Home users, fitters and small workshops need to join sheet metal where they can reach only one side. They want a hand rivet gun for ordinary blind rivets: the tool holds the rivet's stem, the user squeezes, and the stem is pulled until it snaps. It is a cheap tool, sold in hardware shops, and cost matters more than finish.

It must take four rivet sizes, and whatever is needed to change size should travel with the tool. Spent stems must come out without tools. Worn or dirty gripping parts must be reachable with a screwdriver. It lives in damp sheds and toolboxes, so it must stay closed when put away and resist rust. A long rivet may take two or three squeezes.

The maker is a general hand-tool firm. It has machining, moulding, presswork, welding, heat treatment and coating, and suppliers of castings, forgings, sintered parts, wire goods, cold-formed parts and standard fasteners.

| Subject | Target or limit |
|---|---|
| Yearly volume | 50,000 |
| Rivets | 2.4, 3.2, 4.0 and 4.8 mm, aluminium and steel |
| Their stems | 1.5, 1.9, 2.3 and 2.8 mm |
| Pull, to snap the largest steel stem | 6.2 kN, with no lasting bend |
| Hand force at mid-grip, any rivet | 400 N at most |
| Stem drawn per squeeze | 3.5 mm at least |
| Squeeze against the end of travel | 550 N without damage |
| Gap left between the closed handles, where they are held | 10 mm at least |
| Closed size | 275 x 120 x 35 mm at most |
| Mass | 500 g at most |
| Life | 20,000 rivets |

**Design reasoning**

**What one squeeze has to do**

The pull, the hand force and the draw are tied together by one lever, so I start there. A pull of 6.2 kN against 400 N of hand asks for a ratio of 15.5 before friction. Each squeeze must still draw 3.5 mm of stem, and some travel is always lost in closing the jaws and letting their teeth bite.

I choose a plier layout: a fixed handle that carries the nose, and a lever pivoted just below the nose's axis. A pin 13.5 mm above the pivot pulls the jaws back. Mid-grip lies 164 mm below the pivot. The lever swings 30° open from its latched position and 1° past it, which moves the jaw case 13.5 x (sin 13° + sin 18°) = 7.2 mm. Play in the pins takes about 0.35 mm. With the largest rivet the jaws close from 3.2 to 2.8 mm along an 11° path, which costs 0.2 / tan 11° = 1.0 mm. Full bite of the 0.3 mm teeth costs another 1.5 mm. That leaves 4.3 mm.

The hand pays for it. The load moment is 6200 N x 13.5 mm = 84 N m. Friction in the two pins at 0.12 adds about 6 N m. At 164 mm that is 550 N, too much for one hand. Could a longer tool with a shorter arm cure it? At the full 275 mm, mid-grip moves out to about 190 mm, and 400 N then needs an arm of 11.2 mm. The case would move 6.0 mm, and only 3.1 mm would reach the stem. So the longer tool must also open wider, to 34°, with a slimmer case and the handle spring moved off the pivot, as their radii of 7 and 6 mm don't fit within that arm: the case then moves 11.2 x (sin 13° + sin 22°) = 6.7 mm, and 3.8 mm reaches the stem. The hand force then comes to 400 N with no room for the handle spring's 5 N, and the draw passes by less than a tenth, on a guessed friction and bite, so both must be measured, and arm and opening trimmed to suit. That costs about 30 g and a span of some 165 mm at mid-grip; as drawn, the largest steel rivet takes two hands. One hand at 400 N still pulls about 4.5 kN, which serves for aluminium rivets.

**A frame that takes 6.7 kN at its pivot**

The pull and the hand force add up at the pivot: 6.7 kN. A die-cast aluminium frame is the obvious cheap rival. If I allow 75 MPa for 20,000 pulls, each cheek needs 6700 / (2 x 7 x 75) = 6.4 mm at a 7 mm pin. With 20 mm inside for the lever, plus 6 mm for pin head and clip, the tool would be 39 mm thick against a limit of 35. Bushes or a fatter pin would help, but they add cost or bulk.

Folded steel wins. Body and lever are channels of 2 mm C45, one inside the other, quenched and tempered. The pivot bears on the cheeks at 6700 / (2 x 2 x 7) = 240 MPa. The body is 24 mm wide and the lever 19.2 mm. Both are blanked and formed at this volume, with 3 mm inside bend radii on the lever and the body's head. A lip folds over the front of the body's top, and the notches beside it end in 1.5 mm radii because each pull spreads the cheeks and stretches those roots. Each cheek of the lever has a round ear of 10.8 mm radius about the pull pin, which leaves 6.3 mm of steel behind and above its 9 mm hole.

The nose tube is a cold-extruded cup in 23MnB4, 18 mm across. Its conical shoulder sits in a countersink in the body's web, so the pull presses the joint together. Furnace brazing holds it there. A plain tube end would bear only above and below its bore, as the web is flat for just 14 mm between the bends, and a weld would have to carry part of the load.

**Gripping stems from 1.5 to 2.8 mm**

Two toothed jaws lie in the cone of a sliding case, 10° a side. A hollow pusher and a spring keep them forward, and the pull wedges them tighter. When the lever opens, the case runs forward and the jaws meet the tail of the nosepiece, which holds them back and spreads them. Each nosepiece's tail is cut to open the jaws as wide as its own bore: 1.8, 2.2, 2.7 or 3.2 mm.

The case is 42CrMo4, cold-extruded as a short cup with its cone, then ironed to length. It is 13 mm across in a 13.8 mm tube. It needs that play because the pull pin moves on an arc and lifts the tail by up to 0.4 mm either way. Round the pin the case thickens to 14 mm. Its section there is about 36 mm², so the mean stress is 6200 / 36 = 170 MPa. The jaws are moulded from metal powder and case-hardened, which gives their teeth without machining. The pusher is moulded too, in 42CrMo4.

The spent stem leaves through the pusher, the jaw spring and a 3.5 mm hole across the pull pin. A funnel 7 mm wide, wider than the spring's 6.5 mm bore, leads it in. The jaw spring sits on a flat on this pin, between shoulders. It turns the pin square when unloaded and keeps it from sliding out, so there is no clip. A screwdriver in the pin's end slot turns it a quarter turn and lifts the spring off the flat. The pin then slides out through the curved window in the body, and the case follows from the back.

**Opening, closing and stowing**

A 2 mm wire torsion spring round the pivot opens the tool. At full opening it still pushes the case with about 35 N, against at most 17 N from the jaw spring.

The squeeze must end on steel, with fingers safe between the handles. Two heels on the lever land on a hardened 3 mm plate that stands across the body, 60 mm below the pivot. A squeeze of 550 N puts 550 x 164 / 60 = 1500 N there. On 10.5 mm² of contact that is 143 MPa.

The working nosepiece screws into the tube on an M8 x 0.75 thread. Its 10 mm hexagon seats on the tube's end, so the thread doesn't carry the pull. The three spares screw into flanged holes in the body's web. Nosepieces are headed or turned from 23MnB4, hardened and nickel-plated. A small ring wrench pushes into a pocket in the body's grip. Both grips are moulded in TPE and stretched over the steel, where barbs catch them. A sprung wire loop on the body's grip swings over the lever's tip to hold the tool shut.

Bought complete is the E-clip, DIN 6799 size 6, on the pivot pin. The springs are coiled from spring steel and blackened. Body, tube, stop and lever are powder-coated; the other steel is plated or blackened, apart from the jaws, which rely on oil.

**Putting it together**

The stop and nose tube go into the body and are brazed in one heat, then hardened and coated with it. The grips are pushed on. The handle spring hangs in the lever on a slave pin, the lever goes between the body's cheeks, and the pivot pin drives the slave pin out. The clip follows. Jaws, pusher and spring are loaded into the case, which slides into the tube from behind. With the spring held down, the pull pin goes through and is turned until the spring drops onto its flat. Nosepieces, wrench and latch come last.

**Check against the brief**

- **Volume:** met. Pressing, heading and moulding all suit 50,000 a year. Cost: not costed, so every part must be priced before release.
- **Rivets and stems:** met. Every bore clears its stem by 0.3 to 0.4 mm, and the jaws close to 1 mm.
- **6.2 kN without lasting bend:** to be tested. My highest estimates are 740 MPa at the lever's pivot hole, against a yield near 950, and 680 MPa in the pull pin, against 1300. The 11.2 mm arm would leave 2.1 mm of cheek between the body's window and its pivot hole, against 4.4 mm now, so that spot must be worked out too, as must the slimmer case where the pin crosses it.
- **Hand force of 400 N:** missed for the largest steel rivet, at about 550 N.
- **Draw of 3.5 mm:** met by calculation as drawn, at 4.3 mm with the largest rivet. The longer tool's 3.8 mm is to be measured.
- **550 N on the end stop:** met for a steady squeeze, at 143 MPa, or 166 MPa with mid-grip at 190 mm, against a yield near 950. Slamming is to be tested.
- **Gap of 10 mm:** met along the grips. About 16 mm remains at the latch lug, and 12 mm or so when the handles flex. Above the grips the gap closes, as the lever enters the body. A small hand that reaches up there for a shorter span could be crushed, so the body's grip needs a moulded finger guard that runs up to the spare nosepieces and is too deep to reach round, to be tried with such hands. Safety there is missed: how deep the guard must be, and how soft TPE can be held firmly against the body's front, have still to be worked out.
- **Size:** met, at 250 x 108 x 30 mm. The longer tool takes up all 275 mm, so its handles must be shortened by their tolerance.
- **Mass:** missed, at 565 g. The steel stop, heels and ears are part of that, and I keep them. Thinner sheet is no cure, as 1.5 mm would put 740 x 2 / 1.5 = 990 MPa on the lever's pivot hole, above its yield. With longer handles and some 10 g of guard the tool comes to about 605 g, so I ask the buyer: may it weigh 620 g?
- **Life:** to be tested, with the jaws' grip checked both new and bedded in.
- **Rust:** not shown. Blackening protects only while it is oiled, so the case, pusher, springs and wrench need oil as the jaws do. A damp test must show whether that is enough, or whether they need a zinc-flake coat.

Other weak points remain. Fully open, the handles span about 140 mm at mid-grip, so a small hand needs help to start the squeeze; at the longer tool's 165 mm, most hands will. Whether a two-handed start will do is a question for the buyer. The jaws and cone aren't ground; they touch on two lines and must bed in. The storage flanges are thin and hold only an unloaded spare. The latch resists the handle spring, which pushes on it with about 4 N, but would yield if someone wrenched the latched handles apart. The wrench is held only by its push fit. Both must be shaken in a full toolbox; if either lets go, the latch needs thicker wire or the wrench a catch.

The model that follows still has the short handles, the 13.5 mm arm and no finger guard. It can't be released until the new body, lever, case, spring and guard are in it, its hand force, draw and mass have been measured, and the buyer has agreed to the mass.

design.py (build123d, millimetres) builds the pieces and their assembly, and ends with product, the parts list, where each made piece names the folder of its shop programs. Its other words: bodies: what moves as one, the first standing still; joins: how the copies of a body hold; joints: a tree, each at 0 in the pose drawn; after: joints that move first; holds_by: the pair that keeps a setting, or hand, or load; flexible: thin and springy; stops: copies that meet at the end of a range; loops: pins that close a linkage; followers: pushed along until they touch; springs: their two ends; order: each copy with the way it comes from, and how far; show: about six seconds of the product at work; stands: false if it is held, hung or bolted down; in_place: wound, tied or threaded where it sits; yearly: how many are made in a year; spec: the ratings, loads, sizes and flows of such a product; turn: leaves its place by turning.

FILE: design.py
"""Hand blind-rivet setter, latched shut. The nose points to -x; the body's web lies on x = 0."""
from math import acos, atan2, cos, degrees, hypot, radians, sin, sqrt, tan

from build123d import *


# Linkage
PIVOT = (25, 218)  # x, z
ARM = 13.5  # pivot to pull pin
ARM_LEAN = 12  # behind the upright, when latched
SWING = 30  # the lever opens so far
SQUEEZE = 1  # and shuts so far past the latch, until its heels land on the stop; its grip stays short of the latch's neck
PULL_X = PIVOT[0] + ARM * sin(radians(ARM_LEAN))
NOSE_Z = PIVOT[1] + ARM * cos(radians(ARM_LEAN))
STROKE = ARM * (sin(radians(ARM_LEAN)) + sin(radians(SWING - ARM_LEAN)))

# Body
SHEET = 2
BEND_R = 5  # outside; 1.5 thicknesses inside, for C45
BODY_W = 24
BODY_DEPTH = 39.5
BODY_TOP = 249.5
BODY_END = 10  # on the grip's floor
HANDLE_DEPTH = 11.5
HANDLE_R = 7  # the channel is rounder along the handle
BLEND_Z = (110, 160)
CHEEK_TOP = [(5, 247), (BODY_DEPTH, 240.5)]
CHEEK_CORNER_R, CHEEK_HIP_R = 9, 4
CHEEK_CURVE = [(BODY_DEPTH, 182), (26, 166), (17, 149), (12.5, 126), (HANDLE_DEPTH, 105)]
LIP = [(5, 9), (10.5, 7)]  # x and half width, at its root and its edge
NOTCH_R, NOTCH_ANGLE = 1.5, 52  # the notches beside the lip end round, square to the sheet, as each pull stretches their roots
WINDOW_W = 11
WINDOW_ARC = (67, 54)  # start and sweep about the pivot
SPARES = [203 - 18.5 * k for k in range(3)]  # z of the spare nosepieces
FLANGE_D, FLANGE_H = 9.2, 1.5  # their holes are pierced 5.2 and flanged, to a wall of half the sheet, for a thread that bears no load

# Lever
LEVER_W = 19.2
BOW_R, BOW_X, BOW_Z = 260, 59, 36  # the arc of the web under the grip, and its outermost point
BOW_CENTRE = (BOW_X - BOW_R, BOW_Z)
BOW_END = -4.8  # angle on that arc at which the steel ends, on the grip's floor
BOW_START = 14
NECK_R, WEB_LEAN = 260, 3  # the reverse curve, and the straight web above it
LEVER_DEPTH = 11
LEVER_CURVE = [(35.5, 118), (31, 144), (24, 161.5), (16.5, 182), (11, 202)]
EAR_R, EAR_BLEND_R = 10.8, 5  # round the pull pin, as large as the body's cheeks cover
LEVER_HEAD_R = 22
LEVER_HEAD = (PULL_X, NOSE_Z + EAR_R - LEVER_HEAD_R)  # its arc runs into the ear at the top
LEVER_BACK, WEB_TOP, WEB_TOP_R = 36.5, 211, 2.5
EAR_END = -45  # about the pull pin; from there down to the web the cheeks end before their bends
RELIEF_X, RELIEF_Z = 46, 216  # above the web the pressing is deeper, so that the ears stay flat beside the jaw case
BARB_L, BARB_H = 4, 0.6  # on both handles' edges: they bite into the grips
BODY_BARBS, LEVER_BARBS = (22, 32), (-2, 1)  # z, and angles on the lever's arc
HANDLE_LEAD = 1.5  # a chamfer at both handles' ends leads them into the grips

# Closing stop
STOP_X, STOP_Z = 10, PIVOT[1] - 60  # the face of a plate that stands on the body's web, across the channel
STOP_T, STOP_PLAY, STOP_FOOT_R, STOP_CORNER_R = 3, 0.1, 3.2, 0.6  # a brazing fit between the cheeks and their bends
HEEL_X = STOP_X + 0.1  # room for the powder coat on both faces
HEEL, HEEL_R = [(HEEL_X, STOP_Z + 6), (HEEL_X, STOP_Z - 7), (26, 167), (17, 182)], 2  # on both cheeks of the lever, as they lie on the stop

# Pins
PIVOT_HOLE, PIVOT_PLAY, PIVOT_LEAD = 7.15, 0.15, 0.8  # a 9/32 inch reamer, for a pin of 7 mm
PIVOT_HEAD_D, PIVOT_HEAD_H, PIVOT_RIM = 13, 2.6, 0.8
CLIP_D, CLIP_BORE, CLIP_T = 12, 6, 0.7  # E-clip DIN 6799 size 6
CLIP_AT, CLIP_GROOVE, PIVOT_L = BODY_W + 0.5, CLIP_T + 0.05, 27.4
PULL_HOLE, PULL_PLAY, PULL_L, PULL_LEAD = 9, 0.2, 24, 0.7
STEM_WAY = 3.5  # the spent mandrel's way out
FUNNEL_D, FUNNEL_ANGLE = 7, 60  # leads it into the pull pin; wider than the jaw spring's bore
SEAT_W, SEAT_AT, SEAT_R = 8.9, 2.8, 0.2  # the jaw spring on this flat turns the unloaded pin square, and keeps it in by the shoulders
SLOT_W, SLOT_DEPTH = 1.2, 1.2  # in the far end: a quarter turn lifts the spring off the flat, and the pin slides out
CHAMFER = 0.4

# Nose
TUBE_D, TUBE_L = 18, 40
TUBE_TIP_D, TUBE_TIP_L = 13.5, 7.5
TUBE_BORE, TUBE_FLOOR = 13.8, 10.5
SPIGOT_HOLE, SPIGOT_D, SPIGOT_L = 16.5, 16.4, 4  # a brazing fit
SHOULDER_L = (TUBE_D - SPIGOT_D) / 2  # a cone of 90 degrees, which seats all round in the web and its bends
HEX, HEX_H = 10, 6  # takes a 10 mm spanner
THREAD, PITCH, THREAD_L, THREAD_MOUTH = 8, 0.75, 9.3, 8.8  # M8 x 0.75
NECK_D = 7  # an undercut of one pitch lets the hexagon seat
TAIL_D, TAIL_BEVEL = 5, 30
TAP_DRILL = 7.2
BORES = {"2.4": 1.8, "3.2": 2.2, "4.0": 2.7, "4.8": 3.2}  # standard blind rivet: bore for its mandrel

# Jaw case, jaws and pusher
CASE_D, CASE_BORE, CASE_MOUTH, CASE_LAND = 13, 9.5, 6, 1.2
EYE_D, EYE_FRONT, EYE_TAIL, EYE_RAMP = 14, 8, 11, 2  # the case is thicker before and behind the pull pin
TAPER = 10  # a side
SLOPE = tan(radians(TAPER))
CASE_PIN = PULL_X - STROKE + TUBE_L - TUBE_FLOOR  # open, the case stands on the tube's floor
CASE_X = PULL_X - CASE_PIN
JAW_L, JAW_TIP_D, JAW_D, JAW_HEEL = 10, 4.6, 7, 0.4
JAW_MOUTH = 1.8  # the width of its flat front bevel, by which the nosepiece spreads it
JAW_FLAT = 30  # a flat along each back leaves two lines of contact, so far to each side
JAW_PATH = 11  # on those lines a jaw climbs a little more steeply than the taper
JAW_SHUT, GROOVE_R = 1, 1.4  # between the shut jaws' teeth, and their radius
TEETH, TOOTH_PITCH, TOOTH_H = 10, 0.75, 0.3
JAW_OUT = (CASE_MOUTH - JAW_TIP_D) / 2 / SLOPE - CASE_LAND
JAW_TRAVEL = (CASE_BORE - JAW_D) / 2 / sin(radians(JAW_PATH))  # until its back meets the bore
WEDGE, WEDGE_D = 25, 6.6  # the pusher's nose and the jaws' rear bevels
WEDGE_H = WEDGE_D / 2 * tan(radians(WEDGE))
COLLAR_D, PUSHER_TAIL_D, PUSHER_STEP, PUSHER_DRAFT = 9.2, 6.3, 5.5, 0.5
PUSHER_AT = JAW_L - JAW_OUT - WEDGE_H
PUSHER_TRAVEL = JAW_TRAVEL * cos(radians(JAW_PATH + WEDGE)) / cos(radians(WEDGE))

# Springs
JAW_SPRING_D, JAW_WIRE, JAW_COILS, JAW_PRELOAD = 8.5, 1, 14, 4.5
JAW_SPRING_AT = PUSHER_AT + 2 * PUSHER_STEP
JAW_SPRING_L = CASE_PIN - SEAT_AT - JAW_SPRING_AT
HANDLE_WIRE, COIL_R, COIL_PITCH, COIL_TURNS, LEG_L = 2, 5, 2.1, 5, 48
COIL_AT = (PIVOT[0], PIVOT[1] - 0.45)  # the coil hangs loose on the pivot pin
HANDLE_PRELOAD = 62  # degrees, when latched

GRIP_WALL, GRIP_DRAFT, GRIP_FRONT_R, GRIP_EDGE_R = 2, 1, 7, 1.8
GRIP_NIP = 0.25  # a side: the grips are stretched over the steel
GRIP_FOOT = 7
GRIP_MOUTH, GRIP_SLANT = (6, 104), -12
GRIP_BACK = HANDLE_DEPTH + GRIP_WALL
LOBES, LOBE_Z, LOBE_PITCH = 5, 89, 19  # finger lobes, from the top
LOBE_X, LOBE_RISE, LOBE_STEP = -2.6, 1.7, 0.3
POCKET_Z, POCKET_BACK = 59, 17.8
POCKET_DEPTH = 18
LUG, LUG_R, LUG_W, LUG_HOLE = (22, 14), 3.6, 12, 1.9
SLEEVE_WALL = 1.8
SLEEVE_FLARE = [(2, SLEEVE_WALL), (9, 2.5), (17, 3.8)]  # angle on the lever's arc, and the wall at its back
SLEEVE_END = -5.6  # angle on the lever's arc
SLEEVE_MOUTH, SLEEVE_SLANT = (46, 97.5), 28
TONGUE, TONGUE_W, TONGUE_R = [(51, 0), (62, 1), (61, 9), (58, 14), (49, 14)], 17, 3.5
TONGUE_CORE = (3.5, 10, 10)  # cored out from inside

# Latch
LATCH_WIRE, LATCH_R = 1.6, 2
LATCH_EASE, LATCH_OFF = 1, 80  # the squeeze of the lever that frees it, and its swing to hang clear
LATCH_RANGE = (-17, 119)  # from the lever grip's back to the body grip's foot
BAR_RISE = 5  # the cross bar is turned up, and lies on the back of the lever's grip
BAR_X = BOW_CENTRE[0] + sqrt((BOW_R + SLEEVE_WALL + LATCH_WIRE / 2) ** 2 - (BOW_Z - LUG[1] - BAR_RISE) ** 2) - LUG[0]
LATCH_HALF = [(0, 1.5, 0), (0, 7.5, 0), (11.5, 7.5, 0), (17.5, 13, 0), (36.5, 13, 0), (BAR_X, 13, BAR_RISE)]
LATCH_PATH = LATCH_HALF + [(x, -y, z) for x, y, z in reversed(LATCH_HALF)]

# Wrench
WRENCH_W, WRENCH_T = 12, 2
RING_D, RING_HEX, RING_AT = 16.5, HEX + 0.15, 52  # a 10 mm spanner to ISO 691
CRANK_AT, CRANK_ANGLE, CRANK, CRANK_R = 25, 8, 1, 4
WRENCH_X = GRIP_BACK + CRANK


def polar(centre, radius, angle):
    return centre[0] + radius * cos(radians(angle)), centre[1] + radius * sin(radians(angle))


def near(corners, *points):
    """The corners of a sketch that lie at these points."""
    return [corners.sort_by_distance((*point, 0))[0] for point in points]


def turned(profile):
    """A solid of revolution about z, from (radius, z) corners."""
    with BuildPart() as part:
        with BuildSketch(Plane.XZ):
            Polygon(*profile, align=None)
        revolve(axis=Axis.Z)
    return part.part


def body_form(inset, depth=BODY_DEPTH + 20, end=BODY_END - 10):
    """The outside of the body's pressing or, inset by the sheet, its inside."""
    with BuildPart() as form:
        for z, radius in ((end, HANDLE_R), (BLEND_Z[0], HANDLE_R), (BLEND_Z[1], BEND_R), (BODY_TOP - inset, BEND_R)):
            with BuildSketch(Plane.XY.offset(z)) as section:
                with Locations((inset, 0)):
                    Rectangle(depth - inset, BODY_W - 2 * inset, align=(Align.MIN, Align.CENTER))
                fillet(section.vertices().group_by(Axis.X)[0], radius - inset)
        loft(ruled=True)
        fillet(form.edges().group_by(Axis.Z)[-1].sort_by(Axis.X)[:-1], BEND_R - 0.1 - inset)
    return form.part


def window():
    with BuildSketch() as slot:
        with BuildLine(mode=Mode.PRIVATE):
            arc = CenterArc(PIVOT, ARM, *WINDOW_ARC)
        SlotArc(arc, WINDOW_W)
    return slot.sketch


def lip_notch(side):
    (root, wide), (edge, narrow) = LIP
    return [(root, side * wide), (edge, side * narrow), (edge, side * BODY_W / 2), (root, side * BODY_W / 2)]


def notch_root(side):
    """A round-ended slot through the corner between lip and cheek."""
    (root, wide), (out, up) = LIP[0], polar((0, 0), 1, NOTCH_ANGLE)
    with BuildPart() as slot:
        with BuildSketch(Plane((root - NOTCH_R, side * wide, CHEEK_TOP[0][1]), x_dir=(1, 0, 0), z_dir=(0, side * out, up))):
            SlotOverall(2 * BODY_DEPTH, 2 * NOTCH_R, align=(Align.MIN, Align.CENTER))
        extrude(amount=2 * SHEET, both=True)
    return slot.part


def flanges(d):
    with BuildPart() as part:
        with BuildSketch(Plane.YZ):
            with Locations(*[(0, z) for z in SPARES]):
                Circle(d / 2)
        extrude(amount=SHEET + FLANGE_H)
    return part.part


def make_body():
    notch, lip_edge = CHEEK_TOP[0], LIP[1][0]
    with BuildPart() as body:
        add(body_form(0))
        add(body_form(SHEET), mode=Mode.SUBTRACT)
        with BuildSketch(Plane.XZ) as side:
            with BuildLine():
                Polyline(CHEEK_CURVE[-1], (HANDLE_DEPTH, BODY_END), (-1, BODY_END), (-1, BODY_TOP + 1),
                         (lip_edge, BODY_TOP + 1), (lip_edge, notch[1] + 0.2), *CHEEK_TOP, CHEEK_CURVE[0])
                Spline(*CHEEK_CURVE, tangents=((-1, -0.9), (0, -1)))
            make_face()
            fillet(near(side.vertices(), CHEEK_TOP[1]), CHEEK_CORNER_R)
            fillet(near(side.vertices(), CHEEK_CURVE[0]), CHEEK_HIP_R)
            chamfer(near(side.vertices(), (HANDLE_DEPTH, BODY_END)), HANDLE_LEAD)
            with Locations(*[(HANDLE_DEPTH, z) for z in BODY_BARBS]):
                Polygon((0, 0), (BARB_H, BARB_L), (0, BARB_L), align=None)
            add(window(), mode=Mode.SUBTRACT)
            with Locations(PIVOT):
                Circle(PIVOT_HOLE / 2, mode=Mode.SUBTRACT)
        extrude(amount=BODY_W, both=True, mode=Mode.INTERSECT)
        with BuildSketch(Plane.XY.offset(notch[1])):
            for way in (1, -1):
                Polygon(*lip_notch(way)[::way], align=None)
        extrude(amount=2 * SHEET, mode=Mode.SUBTRACT)
        add([notch_root(1), notch_root(-1)], mode=Mode.SUBTRACT)
        with Locations(Plane((0, 0, NOSE_Z), z_dir=(-1, 0, 0))):
            CounterSinkHole(SPIGOT_HOLE / 2, TUBE_D / 2, BEND_R, 90)
        add(flanges(FLANGE_D))
        with Locations(*[Plane((0, 0, z), z_dir=(-1, 0, 0)) for z in SPARES]):
            Hole(THREAD / 2, BEND_R)
    return body.part


def stop_outline():
    """Seen along the channel; the body's web lies on x = 0."""
    with BuildSketch() as outline:
        with Locations((SHEET, 0)):
            Rectangle(STOP_X - SHEET, BODY_W - 2 * SHEET - STOP_PLAY, align=(Align.MIN, Align.CENTER))
        fillet(outline.vertices().group_by(Axis.X)[0], STOP_FOOT_R)
        fillet(outline.vertices().group_by(Axis.X)[-1], STOP_CORNER_R)
    return outline.sketch


def make_stop():
    with BuildPart() as stop:
        extrude(stop_outline(), amount=STOP_T)
    return stop.part


def lever_web():
    """The line of the lever's back, from its tip to beyond its head."""
    with BuildLine() as web:
        bow = CenterArc(BOW_CENTRE, BOW_R, SLEEVE_END, BOW_START - SLEEVE_END)
        neck = JernArc(bow @ 1, bow % 1, NECK_R, WEB_LEAN - BOW_START)
        PolarLine(neck @ 1, 105, 90 + WEB_LEAN)
    return web.wire()


def bow_plane(angle):
    """A cross-section of the lever's bow; its x runs outward from the web's back."""
    x, z = polar(BOW_CENTRE, BOW_R, angle)
    return Plane((x, 0, z), x_dir=(cos(radians(angle)), 0, sin(radians(angle))), z_dir=(-sin(radians(angle)), 0, cos(radians(angle))))


def lever_form(inset, depth=70):
    """The outside of the lever's pressing or, inset by the sheet, its inside."""
    with BuildPart() as form:
        with BuildSketch(bow_plane(SLEEVE_END)) as section:
            with Locations((-inset, 0)):
                Rectangle(depth - inset, LEVER_W - 2 * inset, align=(Align.MAX, Align.CENTER))
            fillet(section.vertices().group_by(Axis.X)[-1], BEND_R - inset)
        sweep(path=Plane.XZ * lever_web())
        with BuildSketch(Plane.XY.offset(RELIEF_Z + inset)) as section:
            with Locations((RELIEF_X - inset, 0)):
                Rectangle(RELIEF_X - inset, LEVER_W - 2 * inset, align=(Align.MAX, Align.CENTER))
            fillet(section.vertices().group_by(Axis.X)[-1], BEND_R - inset)
        extrude(amount=BODY_TOP - RELIEF_Z - inset)
    return form.part


def make_lever():
    edge_r = BOW_R - LEVER_DEPTH
    tip, neck = polar(BOW_CENTRE, edge_r, BOW_END), polar(BOW_CENTRE, edge_r, BOW_START)
    crown, nape = polar(LEVER_HEAD, LEVER_HEAD_R, 90), polar((PULL_X, NOSE_Z), EAR_R, EAR_END)
    brow, root = polar(LEVER_HEAD, LEVER_HEAD_R, 180), (LEVER_BACK, WEB_TOP)
    with BuildPart() as lever:
        add(lever_form(0))
        add(lever_form(SHEET), mode=Mode.SUBTRACT)
        with BuildSketch(Plane.XZ) as side:
            with BuildLine():
                RadiusArc(neck, tip, edge_r)
                Polyline(tip, polar(BOW_CENTRE, BOW_R + 5, BOW_END), (BOW_X + 5, WEB_TOP), root, nape)
                RadiusArc(crown, nape, EAR_R)
                RadiusArc(brow, crown, LEVER_HEAD_R)
                Spline(neck, *LEVER_CURVE, brow, tangents=(polar((0, 0), 1, 90 + BOW_START), (0, 1)))
            make_face()
            chamfer(near(side.vertices(), tip), HANDLE_LEAD)
            fillet(near(side.vertices(), nape), EAR_BLEND_R)
            fillet(near(side.vertices(), root), WEB_TOP_R)
            with Locations(Location(PIVOT, SQUEEZE) * Pos(-PIVOT[0], -PIVOT[1])):
                Polygon(*HEEL, align=None)
            fillet(near(side.vertices(), *HEEL), HEEL_R)
            for angle in LEVER_BARBS:
                with Locations(Location(polar(BOW_CENTRE, edge_r, angle), angle)):
                    Polygon((0, 0), (1, 0), (1, BARB_L), (-BARB_H, BARB_L), align=None)
            with Locations(PIVOT):
                Circle(PIVOT_HOLE / 2, mode=Mode.SUBTRACT)
            with Locations((PULL_X, NOSE_Z)):
                Circle(PULL_HOLE / 2, mode=Mode.SUBTRACT)
        extrude(amount=LEVER_W, both=True, mode=Mode.INTERSECT)
    return lever.part


def tube_profile():
    """From the shoulder at z = 0; the tip points to -z."""
    floor = TUBE_FLOOR - TUBE_L
    return [(0, -TUBE_L), (TUBE_TIP_D / 2, -TUBE_L), (TUBE_D / 2, TUBE_TIP_L - TUBE_L), (TUBE_D / 2, 0), (SPIGOT_D / 2, SHOULDER_L),
            (SPIGOT_D / 2, SPIGOT_L), (TUBE_BORE / 2, SPIGOT_L), (TUBE_BORE / 2, floor), (0, floor)]


def make_nose_tube():
    with BuildPart() as tube:
        add(turned(tube_profile()))
        with Locations(Plane((0, 0, -TUBE_L), z_dir=(0, 0, -1))):
            CounterSinkHole(THREAD / 2, THREAD_MOUTH / 2, TUBE_FLOOR + 1, 90)
    return tube.part


def nosepiece_profile(bore, hole, shank):
    """From the hexagon's underside at z = 0. The tail is long enough to open the jaws as wide as the bore."""
    spread, bevel = (bore - JAW_SHUT) / 2, tan(radians(TAIL_BEVEL))
    tail = round(TUBE_FLOOR - JAW_OUT + spread / tan(radians(JAW_PATH)) + (JAW_MOUTH + spread - TAIL_D / 2) * bevel, 1)
    land, corner = bore / 2 + 0.2, HEX / sqrt(3)
    tip = tail + (TAIL_D / 2 - land) * bevel
    return [(hole / 2, -HEX_H), (HEX / 2 - 0.2, -HEX_H), (corner, 0.6 - HEX_H), (corner, 0), (shank / 2, 0), (shank / 2, THREAD_L - PITCH),
            (TAIL_D / 2, THREAD_L + 0.2), (TAIL_D / 2, tail), (land, tip), (hole / 2, tip)]


def make_nosepiece(bore):
    with BuildPart() as nosepiece:
        add(turned(nosepiece_profile(bore, bore, THREAD)))
        with BuildSketch():
            Circle(HEX)
            RegularPolygon(HEX / 2, 6, major_radius=False, mode=Mode.SUBTRACT)
        extrude(amount=-HEX_H, mode=Mode.SUBTRACT)
        with BuildSketch():
            Circle(THREAD)
            Circle(NECK_D / 2, mode=Mode.SUBTRACT)
        extrude(amount=PITCH, mode=Mode.SUBTRACT)
    return nosepiece.part


def case_profile():
    """From the mouth at z = 0."""
    eye, length, cone = CASE_PIN - EYE_FRONT, CASE_PIN + EYE_TAIL, CASE_LAND + (CASE_BORE - CASE_MOUTH) / 2 / SLOPE
    return [(CASE_MOUTH / 2, 0), (CASE_D / 2 - CHAMFER, 0), (CASE_D / 2, CHAMFER), (CASE_D / 2, eye - EYE_RAMP), (EYE_D / 2, eye), (EYE_D / 2, length),
            (CASE_BORE / 2, length), (CASE_BORE / 2, cone), (CASE_MOUTH / 2, CASE_LAND)]


def make_jaw_case():
    with BuildPart() as case:
        add(turned(case_profile()))
        with Locations((0, 0, CASE_PIN)):
            Cylinder(PULL_HOLE / 2, 2 * CASE_D, rotation=(90, 0, 0), mode=Mode.SUBTRACT)
    return case.part


def jaw_form():
    """On the +y side of its split face: the cone that fits the case, the round behind it, and its chamfered heel."""
    tip, back = JAW_TIP_D / 2, JAW_D / 2
    with BuildPart() as form:
        add(turned([(0, 0), (tip, 0), (back, (back - tip) / SLOPE), (back, JAW_L - JAW_HEEL), (back - JAW_HEEL, JAW_L), (0, JAW_L)]))
        split(bisect_by=Plane.XZ, keep=Keep.BOTTOM)
        flat = cos(radians(JAW_FLAT))
        split(bisect_by=Plane((0, flat * tip, 0), z_dir=(0, 1, -flat * SLOPE)), keep=Keep.BOTTOM)
    return form.part

def make_jaw():
    # The teeth have their steep flank to the rear, where they pull on the mandrel.
    crests = [0.9 + k * TOOTH_PITCH for k in range(TEETH)]
    teeth = [point for z in crests for point in ((GROOVE_R, z), (GROOVE_R + TOOTH_H, z + 0.2))]
    with BuildPart() as jaw:
        add(jaw_form())
        with Locations((0, JAW_SHUT / 2 - GROOVE_R, 0)):
            add(turned([(0, 0), (GROOVE_R + TOOTH_H, 0), *teeth, (GROOVE_R + TOOTH_H, JAW_L), (0, JAW_L)]), mode=Mode.SUBTRACT)
        with BuildSketch(Plane.YZ):
            Polygon((0, 0), (JAW_MOUTH, 0), (0, JAW_MOUTH * tan(radians(TAIL_BEVEL))), align=None)
            Polygon((0, JAW_L - WEDGE_H), (WEDGE_D / 2, JAW_L), (0, JAW_L), align=None)
        extrude(amount=JAW_D, both=True, mode=Mode.SUBTRACT)
    return jaw.part

def make_pusher():
    step, lean = PUSHER_STEP, PUSHER_STEP * tan(radians(PUSHER_DRAFT))
    bore, nose, collar, tail = STEM_WAY / 2, WEDGE_D / 2, COLLAR_D / 2, PUSHER_TAIL_D / 2
    with BuildPart() as pusher:
        add(turned([(bore, 0), (nose - lean, 0), (nose, step), (collar - lean, step), (collar, 2 * step), (tail, 2 * step), (tail - lean, 3 * step), (bore, 3 * step)]))
        with BuildSketch(Plane.YZ):
            Polygon((0, 0), (-nose, WEDGE_H), (-nose, -1), (nose, -1), (nose, WEDGE_H), align=None)
        extrude(amount=WEDGE_D, both=True, mode=Mode.SUBTRACT)
    return pusher.part


def make_jaw_spring():
    with BuildPart() as spring:
        with BuildSketch():
            Circle(JAW_SPRING_D / 2)
            Circle(JAW_SPRING_D / 2 - JAW_WIRE, mode=Mode.SUBTRACT)
        extrude(amount=JAW_SPRING_L)
    return spring.part


def make_pull_pin():
    with BuildPart() as pin:
        Cylinder((PULL_HOLE - PULL_PLAY) / 2, PULL_L)
        chamfer(pin.edges().filter_by(GeomType.CIRCLE), PULL_LEAD)
        with BuildSketch(Plane.XZ):
            with Locations((-SEAT_AT, 0)):
                RectangleRounded(PULL_HOLE, SEAT_W, SEAT_R, align=(Align.MAX, Align.CENTER))
        extrude(amount=PULL_HOLE, both=True, mode=Mode.SUBTRACT)
        with Locations(Plane((-SEAT_AT, 0, 0), z_dir=(-1, 0, 0))):
            CounterSinkHole(STEM_WAY / 2, FUNNEL_D / 2, PULL_HOLE, FUNNEL_ANGLE)
        with BuildSketch(Plane.XY.offset(PULL_L / 2)):
            Rectangle(PULL_HOLE, SLOT_W)
        extrude(amount=-SLOT_DEPTH, mode=Mode.SUBTRACT)
    return pin.part


def pivot_dome():
    head, rise = PIVOT_HEAD_D / 2, PIVOT_HEAD_H - PIVOT_RIM
    return RadiusArc((0, -PIVOT_HEAD_H), (head, -PIVOT_RIM), -(head**2 + rise**2) / (2 * rise))


def make_pivot_pin():
    shank, head = (PIVOT_HOLE - PIVOT_PLAY) / 2, PIVOT_HEAD_D / 2
    groove = (CLIP_AT, CLIP_AT + CLIP_GROOVE)
    with BuildPart() as pin:
        with BuildSketch(Plane.XZ):
            with BuildLine():
                Polyline((head, -PIVOT_RIM), (head, 0), (shank, 0), (shank, groove[0]), (CLIP_BORE / 2, groove[0]), (CLIP_BORE / 2, groove[1]), (shank, groove[1]),
                         (shank, PIVOT_L - PIVOT_LEAD), (shank - PIVOT_LEAD, PIVOT_L), (0, PIVOT_L), (0, -PIVOT_HEAD_H))
                add(pivot_dome())
            make_face()
        revolve(axis=Axis.Z)
    return pin.part


def make_clip():
    with BuildPart() as clip:
        with BuildSketch():
            Circle(CLIP_D / 2)
            Circle(CLIP_BORE / 2, mode=Mode.SUBTRACT)
            Rectangle(CLIP_D, 0.82 * CLIP_BORE, align=(Align.MIN, Align.CENTER), mode=Mode.SUBTRACT)
        extrude(amount=CLIP_T)
    return clip.part


def handle_spring_path():
    """About z. A leg comes up from the body's web, winds over the pivot and goes down to the lever's web."""
    reach, offset = hypot(LEG_L, COIL_R), degrees(atan2(COIL_R, LEG_L))
    web = lever_web().position_at(1)
    to_body = COIL_AT[0] - SHEET - HANDLE_WIRE / 2
    to_lever = (web.X - COIL_AT[0]) * cos(radians(WEB_LEAN)) + (web.Y - COIL_AT[1]) * sin(radians(WEB_LEAN)) - SHEET - HANDLE_WIRE / 2
    body_leg = 90 - degrees(acos(to_body / reach)) - offset
    lever_leg = 90 - degrees(acos(to_lever / reach)) - offset + WEB_LEAN
    turns = COIL_TURNS + (180 - body_leg - lever_leg) / 360
    coil = Pos(0, 0, -turns * COIL_PITCH / 2) * Rot(0, 0, lever_leg) * Edge.make_helix(COIL_PITCH, turns * COIL_PITCH, COIL_R)
    legs = [Edge.make_line(coil @ k, coil @ k + Vector((coil % k).X, (coil % k).Y).normalized() * LEG_L * (2 * k - 1)) for k in (0, 1)]
    return legs[0], coil, legs[1], turns


def make_handle_spring():
    lever_leg, coil, body_leg, _ = handle_spring_path()
    with BuildPart() as spring:
        with BuildSketch(Plane(coil @ 0, z_dir=coil % 0)):
            Circle(HANDLE_WIRE / 2)
        sweep(path=coil, is_frenet=True)
        for end in spring.faces().filter_by(GeomType.PLANE):
            leg = min(lever_leg, body_leg, key=lambda leg: (leg @ 0 - end.center()).length)
            extrude(end, amount=LEG_L, dir=leg % 0)
    return spring.part


def grip_section(x0, x1, width, r0, r1, draft=GRIP_DRAFT):
    """From x0 to x1, with corner radii r0 and r1; both faces fall away from the parting at y = 0."""
    half = width / 2
    lean = half * tan(radians(draft))
    corners = [(x0 + lean, half), (x0 + lean, -half), (x1 - lean, -half), (x1 - lean, half)]
    with BuildSketch() as section:
        Polygon(corners[0], (x0, 0), *corners[1:3], (x1, 0), corners[3], align=None)
        fillet(near(section.vertices(), *corners[:2]), r0)
        fillet(near(section.vertices(), *corners[2:]), r1)
    return section.sketch


def mouth_plane(at, slant):
    return Plane((at[0], 0, at[1]), z_dir=(-sin(radians(slant)), 0, cos(radians(slant))))


def body_grip_form():
    width = BODY_W + 2 * GRIP_WALL
    with BuildPart() as form:
        for top, back in ((POCKET_Z, POCKET_BACK), (GRIP_MOUTH[1] + 5, GRIP_BACK)):
            with BuildSketch(Plane.XY.offset(GRIP_FOOT)):
                add(grip_section(-GRIP_WALL, back, width, GRIP_FRONT_R, GRIP_EDGE_R))
            extrude(amount=top - GRIP_FOOT)
        fillet(form.edges().group_by(Axis.Z)[0], 1.5)
        split(bisect_by=mouth_plane(GRIP_MOUTH, GRIP_SLANT), keep=Keep.BOTTOM)
        creases = [(LOBE_X - k * LOBE_STEP, LOBE_Z - k * LOBE_PITCH) for k in range(1, LOBES)]
        creases = [(0.2 - GRIP_WALL, LOBE_Z), *creases, (creases[-1][0], GRIP_FOOT + 1)]
        for (x0, z0), (x1, z1) in zip(creases, creases[1:]):
            for x, z in ((x0, z0), (x1 - LOBE_RISE * min(1, 2 * (z0 - z1) / LOBE_PITCH), (z0 + z1) / 2), (x1, z1)):
                with BuildSketch(Plane.XY.offset(z)):
                    add(grip_section(x, HANDLE_DEPTH, width - 0.6, GRIP_FRONT_R, 1))
            loft()
        with BuildSketch(Plane.XZ):
            with Locations((LUG[0] - LUG_R, LUG[1])):
                SlotOverall(4 * LUG_R, 2 * LUG_R)
        extrude(amount=LUG_W / 2, both=True, taper=GRIP_DRAFT)
    return form.part


def body_grip_core():
    """The rooms for the handle and the wrench."""
    with BuildPart() as core:
        with BuildSketch(Plane.XY.offset(BODY_END)) as section:
            Rectangle(HANDLE_DEPTH, BODY_W, align=(Align.MIN, Align.CENTER))
            fillet(section.vertices().group_by(Axis.X)[0], HANDLE_R)
            offset(amount=-GRIP_NIP)
        extrude(amount=GRIP_MOUTH[1])
        with BuildSketch(Plane.XY.offset(POCKET_Z - POCKET_DEPTH)):
            with Locations((WRENCH_X, 0)):
                Rectangle(WRENCH_T, WRENCH_W - 2 * GRIP_NIP, align=(Align.MIN, Align.CENTER))
        extrude(amount=POCKET_DEPTH)
    return core.part


def make_body_grip():
    with BuildPart() as grip:
        add(body_grip_form())
        add(body_grip_core(), mode=Mode.SUBTRACT)
        with Locations((LUG[0], 0, LUG[1])):
            Cylinder(LUG_HOLE / 2, LUG_W, rotation=(90, 0, 0), mode=Mode.SUBTRACT)
    return grip.part


def lever_grip_form():
    with BuildPart() as form:
        for angle, back in [(SLEEVE_END, SLEEVE_WALL), *SLEEVE_FLARE]:
            with BuildSketch(bow_plane(angle)):
                add(grip_section(-LEVER_DEPTH - GRIP_WALL, back, LEVER_W + 2 * SLEEVE_WALL, GRIP_WALL, BEND_R))
        loft()
        fillet(form.faces().filter_by(GeomType.PLANE).sort_by(Axis.Z)[0].edges(), GRIP_EDGE_R)
        split(bisect_by=mouth_plane(SLEEVE_MOUTH, SLEEVE_SLANT), keep=Keep.BOTTOM)
        with BuildPart() as tongue:
            with BuildSketch(Plane.XZ) as side:
                Polygon(*TONGUE, align=None)
                fillet(side.vertices(), TONGUE_R)
            extrude(amount=TONGUE_W / 2, both=True, taper=GRIP_DRAFT)
            fillet([edge for face in tongue.faces().filter_by(Axis.Y) for edge in face.edges()], TONGUE_R - 1)
    return form.part


def lever_grip_core():
    with BuildPart() as core:
        with BuildSketch(bow_plane(BOW_END)) as section:
            Rectangle(LEVER_DEPTH, LEVER_W, align=(Align.MAX, Align.CENTER))
            fillet(section.vertices().group_by(Axis.X)[-1], BEND_R)
            offset(amount=-GRIP_NIP)
        revolve(axis=Axis((BOW_CENTRE[0], 0, BOW_CENTRE[1]), (0, -1, 0)), revolution_arc=SLEEVE_FLARE[-1][0] - BOW_END)
        with BuildSketch(bow_plane(BOW_END)):
            with Locations((-0.5, 0)):
                Rectangle(*TONGUE_CORE[:2], align=(Align.MAX, Align.CENTER))
        extrude(amount=-TONGUE_CORE[2])
    return core.part


def make_lever_grip():
    with BuildPart() as grip:
        add(lever_grip_form())
        add(lever_grip_core(), mode=Mode.SUBTRACT)
    return grip.part


def make_latch():
    with BuildPart() as latch:
        with BuildLine() as path:
            FilletPolyline(*LATCH_PATH, radius=LATCH_R)
        with BuildSketch(Plane(LATCH_PATH[0], z_dir=(0, 1, 0))):
            Circle(LATCH_WIRE / 2)
        sweep(path=path.wire())
    return latch.part


def wrench_outline():
    """The shank runs along y from its end."""
    with BuildSketch() as outline:
        Rectangle(WRENCH_W, RING_AT, align=(Align.CENTER, Align.MIN))
        fillet(outline.vertices().group_by(Axis.Y)[0], 2)
        with Locations((0, RING_AT)):
            Circle(RING_D / 2)
            RegularPolygon(RING_HEX / 2, 6, major_radius=False, rotation=30, mode=Mode.SUBTRACT)
    return outline.sketch


def make_wrench():
    mid, run = WRENCH_T / 2, CRANK / tan(radians(CRANK_ANGLE))
    with BuildPart() as wrench:
        with BuildLine(Plane.YZ) as path:
            FilletPolyline((0, mid), (CRANK_AT, mid), (CRANK_AT + run, mid - CRANK), (RING_AT + RING_D, mid - CRANK), radius=CRANK_R + mid)
        with BuildSketch(Plane.XZ):
            Rectangle(2 * RING_D, WRENCH_T, align=(Align.CENTER, Align.MIN))
        sweep(path=path.wire())
        extrude(wrench_outline(), amount=2 * WRENCH_T, both=True, mode=Mode.INTERSECT)
    return wrench.part


if __name__ == "__main__":
    along_x, along_y = Rot(0, 90, 0), Rot(-90, 0, 0)
    pivot = Pos(PIVOT[0], 0, PIVOT[1])
    in_case = Pos(CASE_X, 0, NOSE_Z) * along_x
    spares = [Pos(0, 0, z) * along_x * Rot(0, 0, 30) for z in SPARES]
    jaw = make_jaw()
    assembly = Compound(children=[
        Location() * make_body(),  # Body-1
        Pos(0, 0, NOSE_Z) * along_x * make_nose_tube(),  # Nose tube-1
        Pos(0, 0, STOP_Z - STOP_T / 2) * make_stop(),  # Stop-1
        Location() * make_lever(),  # Lever-1
        pivot * Pos(0, -BODY_W / 2, 0) * along_y * make_pivot_pin(),  # Pivot pin-1
        pivot * Pos(0, CLIP_AT - BODY_W / 2, 0) * along_y * make_clip(),  # Clip-1
        Pos(COIL_AT[0], 0, COIL_AT[1]) * Rot(90, 0, 0) * make_handle_spring(),  # Handle spring-1
        Pos(PULL_X, 0, NOSE_Z) * along_y * make_pull_pin(),  # Pull pin-1
        in_case * make_jaw_case(),  # Jaw case-1
        in_case * Pos(0, 0, -JAW_OUT) * jaw,  # Jaw-1
        in_case * Pos(0, 0, -JAW_OUT) * Rot(0, 0, 180) * jaw,  # Jaw-2
        in_case * Pos(0, 0, PUSHER_AT) * make_pusher(),  # Pusher-1
        in_case * Pos(0, 0, JAW_SPRING_AT) * make_jaw_spring(),  # Jaw spring-1
        Pos(-TUBE_L, 0, NOSE_Z) * along_x * make_nosepiece(BORES["3.2"]),  # Nosepiece 3.2-1
        spares[0] * make_nosepiece(BORES["4.0"]),  # Nosepiece 4.0-1
        spares[1] * make_nosepiece(BORES["2.4"]),  # Nosepiece 2.4-1
        spares[2] * make_nosepiece(BORES["4.8"]),  # Nosepiece 4.8-1
        Location() * make_body_grip(),  # Body grip-1
        Location() * make_lever_grip(),  # Lever grip-1
        Pos(LUG[0], 0, LUG[1]) * make_latch(),  # Latch-1
        Location(Plane((WRENCH_X, 0, POCKET_Z - POCKET_DEPTH), x_dir=(0, 1, 0), z_dir=(1, 0, 0))) * make_wrench(),  # Wrench-1
    ])

GREY, YELLOW = "#38434a paint", "#f5e000 plastic"
NOSEPIECE_THREAD = [{"male": True, "d": THREAD, "pitch": PITCH, "from": [0, 0, PITCH], "to": [0, 0, THREAD_L - PITCH]}]
LEVER_LEG, BODY_LEG = ([COIL_AT[0] + (leg @ 1).X, -(leg @ 1).Z, COIL_AT[1] + (leg @ 1).Y] for leg in handle_spring_path()[0:3:2])

product = {
    "name": "Hand blind-rivet setter",
    "yearly": 50000,
    "pieces": {
        "Body": {"folder": "body", "material": "steel C45", "finish": GREY,
                 "threads": [{"male": False, "d": THREAD, "pitch": PITCH, "from": [0, 0, z], "to": [SHEET + FLANGE_H, 0, z]} for z in SPARES]},
        "Nose tube": {"folder": "nose_tube", "material": "bolt steel 23MnB4", "finish": GREY,
                      "threads": [{"male": False, "d": THREAD, "pitch": PITCH, "from": [0, 0, -TUBE_L], "to": [0, 0, TUBE_FLOOR - TUBE_L]}]},
        "Stop": {"folder": "stop", "material": "steel C45", "finish": GREY},
        "Lever": {"folder": "lever", "material": "steel C45", "finish": GREY},
        "Pivot pin": {"folder": "pivot_pin", "material": "bolt steel 23MnB4", "finish": "nickel"},
        "Clip": {"bought": "DIN6799 6"},
        "Handle spring": {"folder": "handle_spring", "material": "spring steel", "finish": "blackened steel", "flexible": True},
        "Pull pin": {"folder": "pull_pin", "material": "alloy steel 42CrMo4", "finish": "nickel"},
        "Jaw case": {"folder": "jaw_case", "material": "alloy steel 42CrMo4", "finish": "blackened steel"},
        "Jaw": {"folder": "jaw", "material": "case-hardening steel 16MnCr5", "finish": "steel"},
        "Pusher": {"folder": "pusher", "material": "alloy steel 42CrMo4", "finish": "blackened steel"},
        "Jaw spring": {"folder": "jaw_spring", "material": "spring steel", "finish": "blackened steel"},
        **{f"Nosepiece {size}": {"folder": f"nosepiece_{size.replace('.', '')}", "material": "bolt steel 23MnB4", "finish": "nickel", "threads": NOSEPIECE_THREAD} for size in BORES},
        "Body grip": {"folder": "body_grip", "material": "TPE", "finish": YELLOW},
        "Lever grip": {"folder": "lever_grip", "material": "TPE", "finish": YELLOW},
        "Latch": {"folder": "latch", "material": "spring steel", "finish": "nickel"},
        "Wrench": {"folder": "wrench", "material": "steel C45", "finish": "blackened steel"},
    },
    "bodies": {
        "body": ["Body-1"],
        "lever": ["Lever-1", "Lever grip-1"],
        "case": ["Jaw case-1", "Pull pin-1"],
        "far jaw": ["Jaw-1"],
        "near jaw": ["Jaw-2"],
        "pusher": ["Pusher-1"],
        "latch": ["Latch-1"],
    },
    "joins": [
        ["Nose tube-1", "Body-1", "braze"],  # copper, in the furnace, from a ring on the spigot; the shoulder carries the pull
        ["Stop-1", "Body-1", "braze"],  # in the same heat, held by a clip; it bears on the web, and the braze only keeps it there
        ["Body grip-1", "Body-1", "press"],  # both grips are stretched on, and caught by the barbs
        ["Lever grip-1", "Lever-1", "press"],
        ["Wrench-1", "Body grip-1", "press"],  # only a push fit in the soft pocket: it is drawn out by hand for use
    ],
    "joints": [
        {"name": "lever", "type": "hinge", "on": "body", "moves": "lever", "at": [PIVOT[0], 0, PIVOT[1]], "axis": [0, -1, 0], "range": [-SQUEEZE, SWING],
         "after": {"latch": LATCH_OFF}, "holds_by": ["Latch-1", "Lever grip-1"]},
        {"name": "case", "type": "turn-slide", "on": "body", "moves": "case", "at": [CASE_X, 0, NOSE_Z], "axis": [1, 0, 0], "about": [0, 1, 0]},
        {"name": "far jaw", "type": "slide", "on": "case", "moves": "far jaw", "at": [CASE_X, 0, NOSE_Z], "axis": [*polar((0, 0), 1, JAW_PATH), 0], "range": [0, JAW_TRAVEL]},
        {"name": "near jaw", "type": "slide", "on": "case", "moves": "near jaw", "at": [CASE_X, 0, NOSE_Z], "axis": [*polar((0, 0), 1, -JAW_PATH), 0], "range": [0, JAW_TRAVEL]},
        {"name": "pusher", "type": "slide", "on": "case", "moves": "pusher", "at": [CASE_X + JAW_SPRING_AT, 0, NOSE_Z], "axis": [1, 0, 0], "range": [0, PUSHER_TRAVEL]},
        {"name": "latch", "type": "hinge", "on": "body", "moves": "latch", "at": [LUG[0], 0, LUG[1]], "axis": [0, 1, 0], "range": [*LATCH_RANGE], "after": {"lever": -LATCH_EASE}},
    ],
    "loops": [{"between": ["lever", "case"], "at": [PULL_X, 0, NOSE_Z], "axis": [0, 1, 0]}],
    "stops": [
        {"joint": "lever", "at": SWING, "between": ["Jaw case-1", "Nose tube-1"]},
        {"joint": "lever", "at": -SQUEEZE, "between": ["Lever-1", "Stop-1"]},
        {"joint": "latch", "at": LATCH_RANGE[1], "between": ["Latch-1", "Body grip-1"]},
    ],
    "followers": [
        {"joint": "far jaw", "between": ["Jaw-1", "Nosepiece 3.2-1"], "toward": -1},
        {"joint": "near jaw", "between": ["Jaw-2", "Nosepiece 3.2-1"], "toward": -1},
        {"joint": "pusher", "between": ["Pusher-1", "Jaw-1"], "toward": -1},
    ],
    "springs": [
        {"copy": "Jaw spring-1", "from": ["pusher", [CASE_X + JAW_SPRING_AT, 0, NOSE_Z]], "to": ["case", [PULL_X - SEAT_AT, 0, NOSE_Z]]},
        {"copy": "Handle spring-1", "from": ["lever", LEVER_LEG], "to": ["body", BODY_LEG]},
    ],
    "order": [
        {"put": ["Body-1"]},
        {"put": ["Stop-1"], "from": [1, 0, 0], "travel": 25},
        {"put": ["Nose tube-1"], "from": [-1, 0, 0], "travel": 10},  # both are brazed, then hardened and coated with the body
        {"put": ["Body grip-1"], "from": [0, 0, -1], "travel": 100},
        {"group": "lever", "steps": [
            {"put": ["Lever-1"]},
            {"put": ["Lever grip-1"], "turn": {"at": [BOW_CENTRE[0], 0, BOW_CENTRE[1]], "axis": [0, 1, 0], "angle": 21}, "from": [0, 0, -1], "travel": 10},
            {"put": ["Handle spring-1"], "from": [-1, 0, 0], "travel": 50},  # hung on a slave pin, as long as the lever is wide
        ]},
        {"put": ["@lever"], "from": [1, 0, 0], "travel": 50},  # the body's web winds the spring up
        {"put": ["Pivot pin-1"], "from": [0, -1, 0], "travel": 30},  # it pushes the slave pin out
        {"put": ["Clip-1"], "from": [-1, 0, 0], "travel": 15},
        {"group": "case", "steps": [
            {"put": ["Jaw case-1"]},
            {"put": ["Jaw-1"], "from": [1, 0, 0], "travel": 70},
            {"put": ["Jaw-2"], "from": [1, 0, 0], "travel": 70},
            {"put": ["Pusher-1"], "from": [1, 0, 0], "travel": 60},
            {"put": ["Jaw spring-1"], "from": [1, 0, 0], "travel": 50},
        ]},
        {"put": ["@case"], "from": [1, 0, 0], "travel": 75},
        # A blade holds the jaw spring down until the pin covers it; the pin is then turned by its slot until the spring drops onto the flat
        {"put": ["Pull pin-1"], "from": [0, -1, 0], "travel": 26},
        {"put": [f"Nosepiece {size}-1" for size in BORES], "from": [-1, 0, 0], "travel": 20},  # screwed in
        {"put": ["Wrench-1"], "from": [0, 0, 1], "travel": 20},
        {"put": ["Latch-1"], "in_place": "opened"},
    ],
    "show": [
        {"move": {"lever": -LATCH_EASE}, "seconds": 0.3},
        {"move": {"latch": LATCH_OFF}, "seconds": 0.7},
        {"move": {"lever": SWING}, "seconds": 1},
        {"move": {"lever": -SQUEEZE}, "seconds": 1.2},
        {"move": {"lever": SWING}, "seconds": 0.8},
        {"move": {"lever": -LATCH_EASE}, "seconds": 1.2},
        {"move": {"latch": 0}, "seconds": 0.6},
        {"move": {"lever": 0}, "seconds": 0.2},
    ],
    "stands": False,
    "spec": {
        "size": [108, 30, 250],
        "grams": 565,
        # A 4.8 mm steel rivet takes 6.2 kN, and both hands; one hand sets aluminium rivets
        "work": [{"drive": "lever", "by": "hand", "out": "case.slide", "travel": 7, "newtons": 6200}],
        "loads": [{"joint": "lever", "newtons": 550}],  # a squeeze only: the latch bears just the handle spring
    },
}
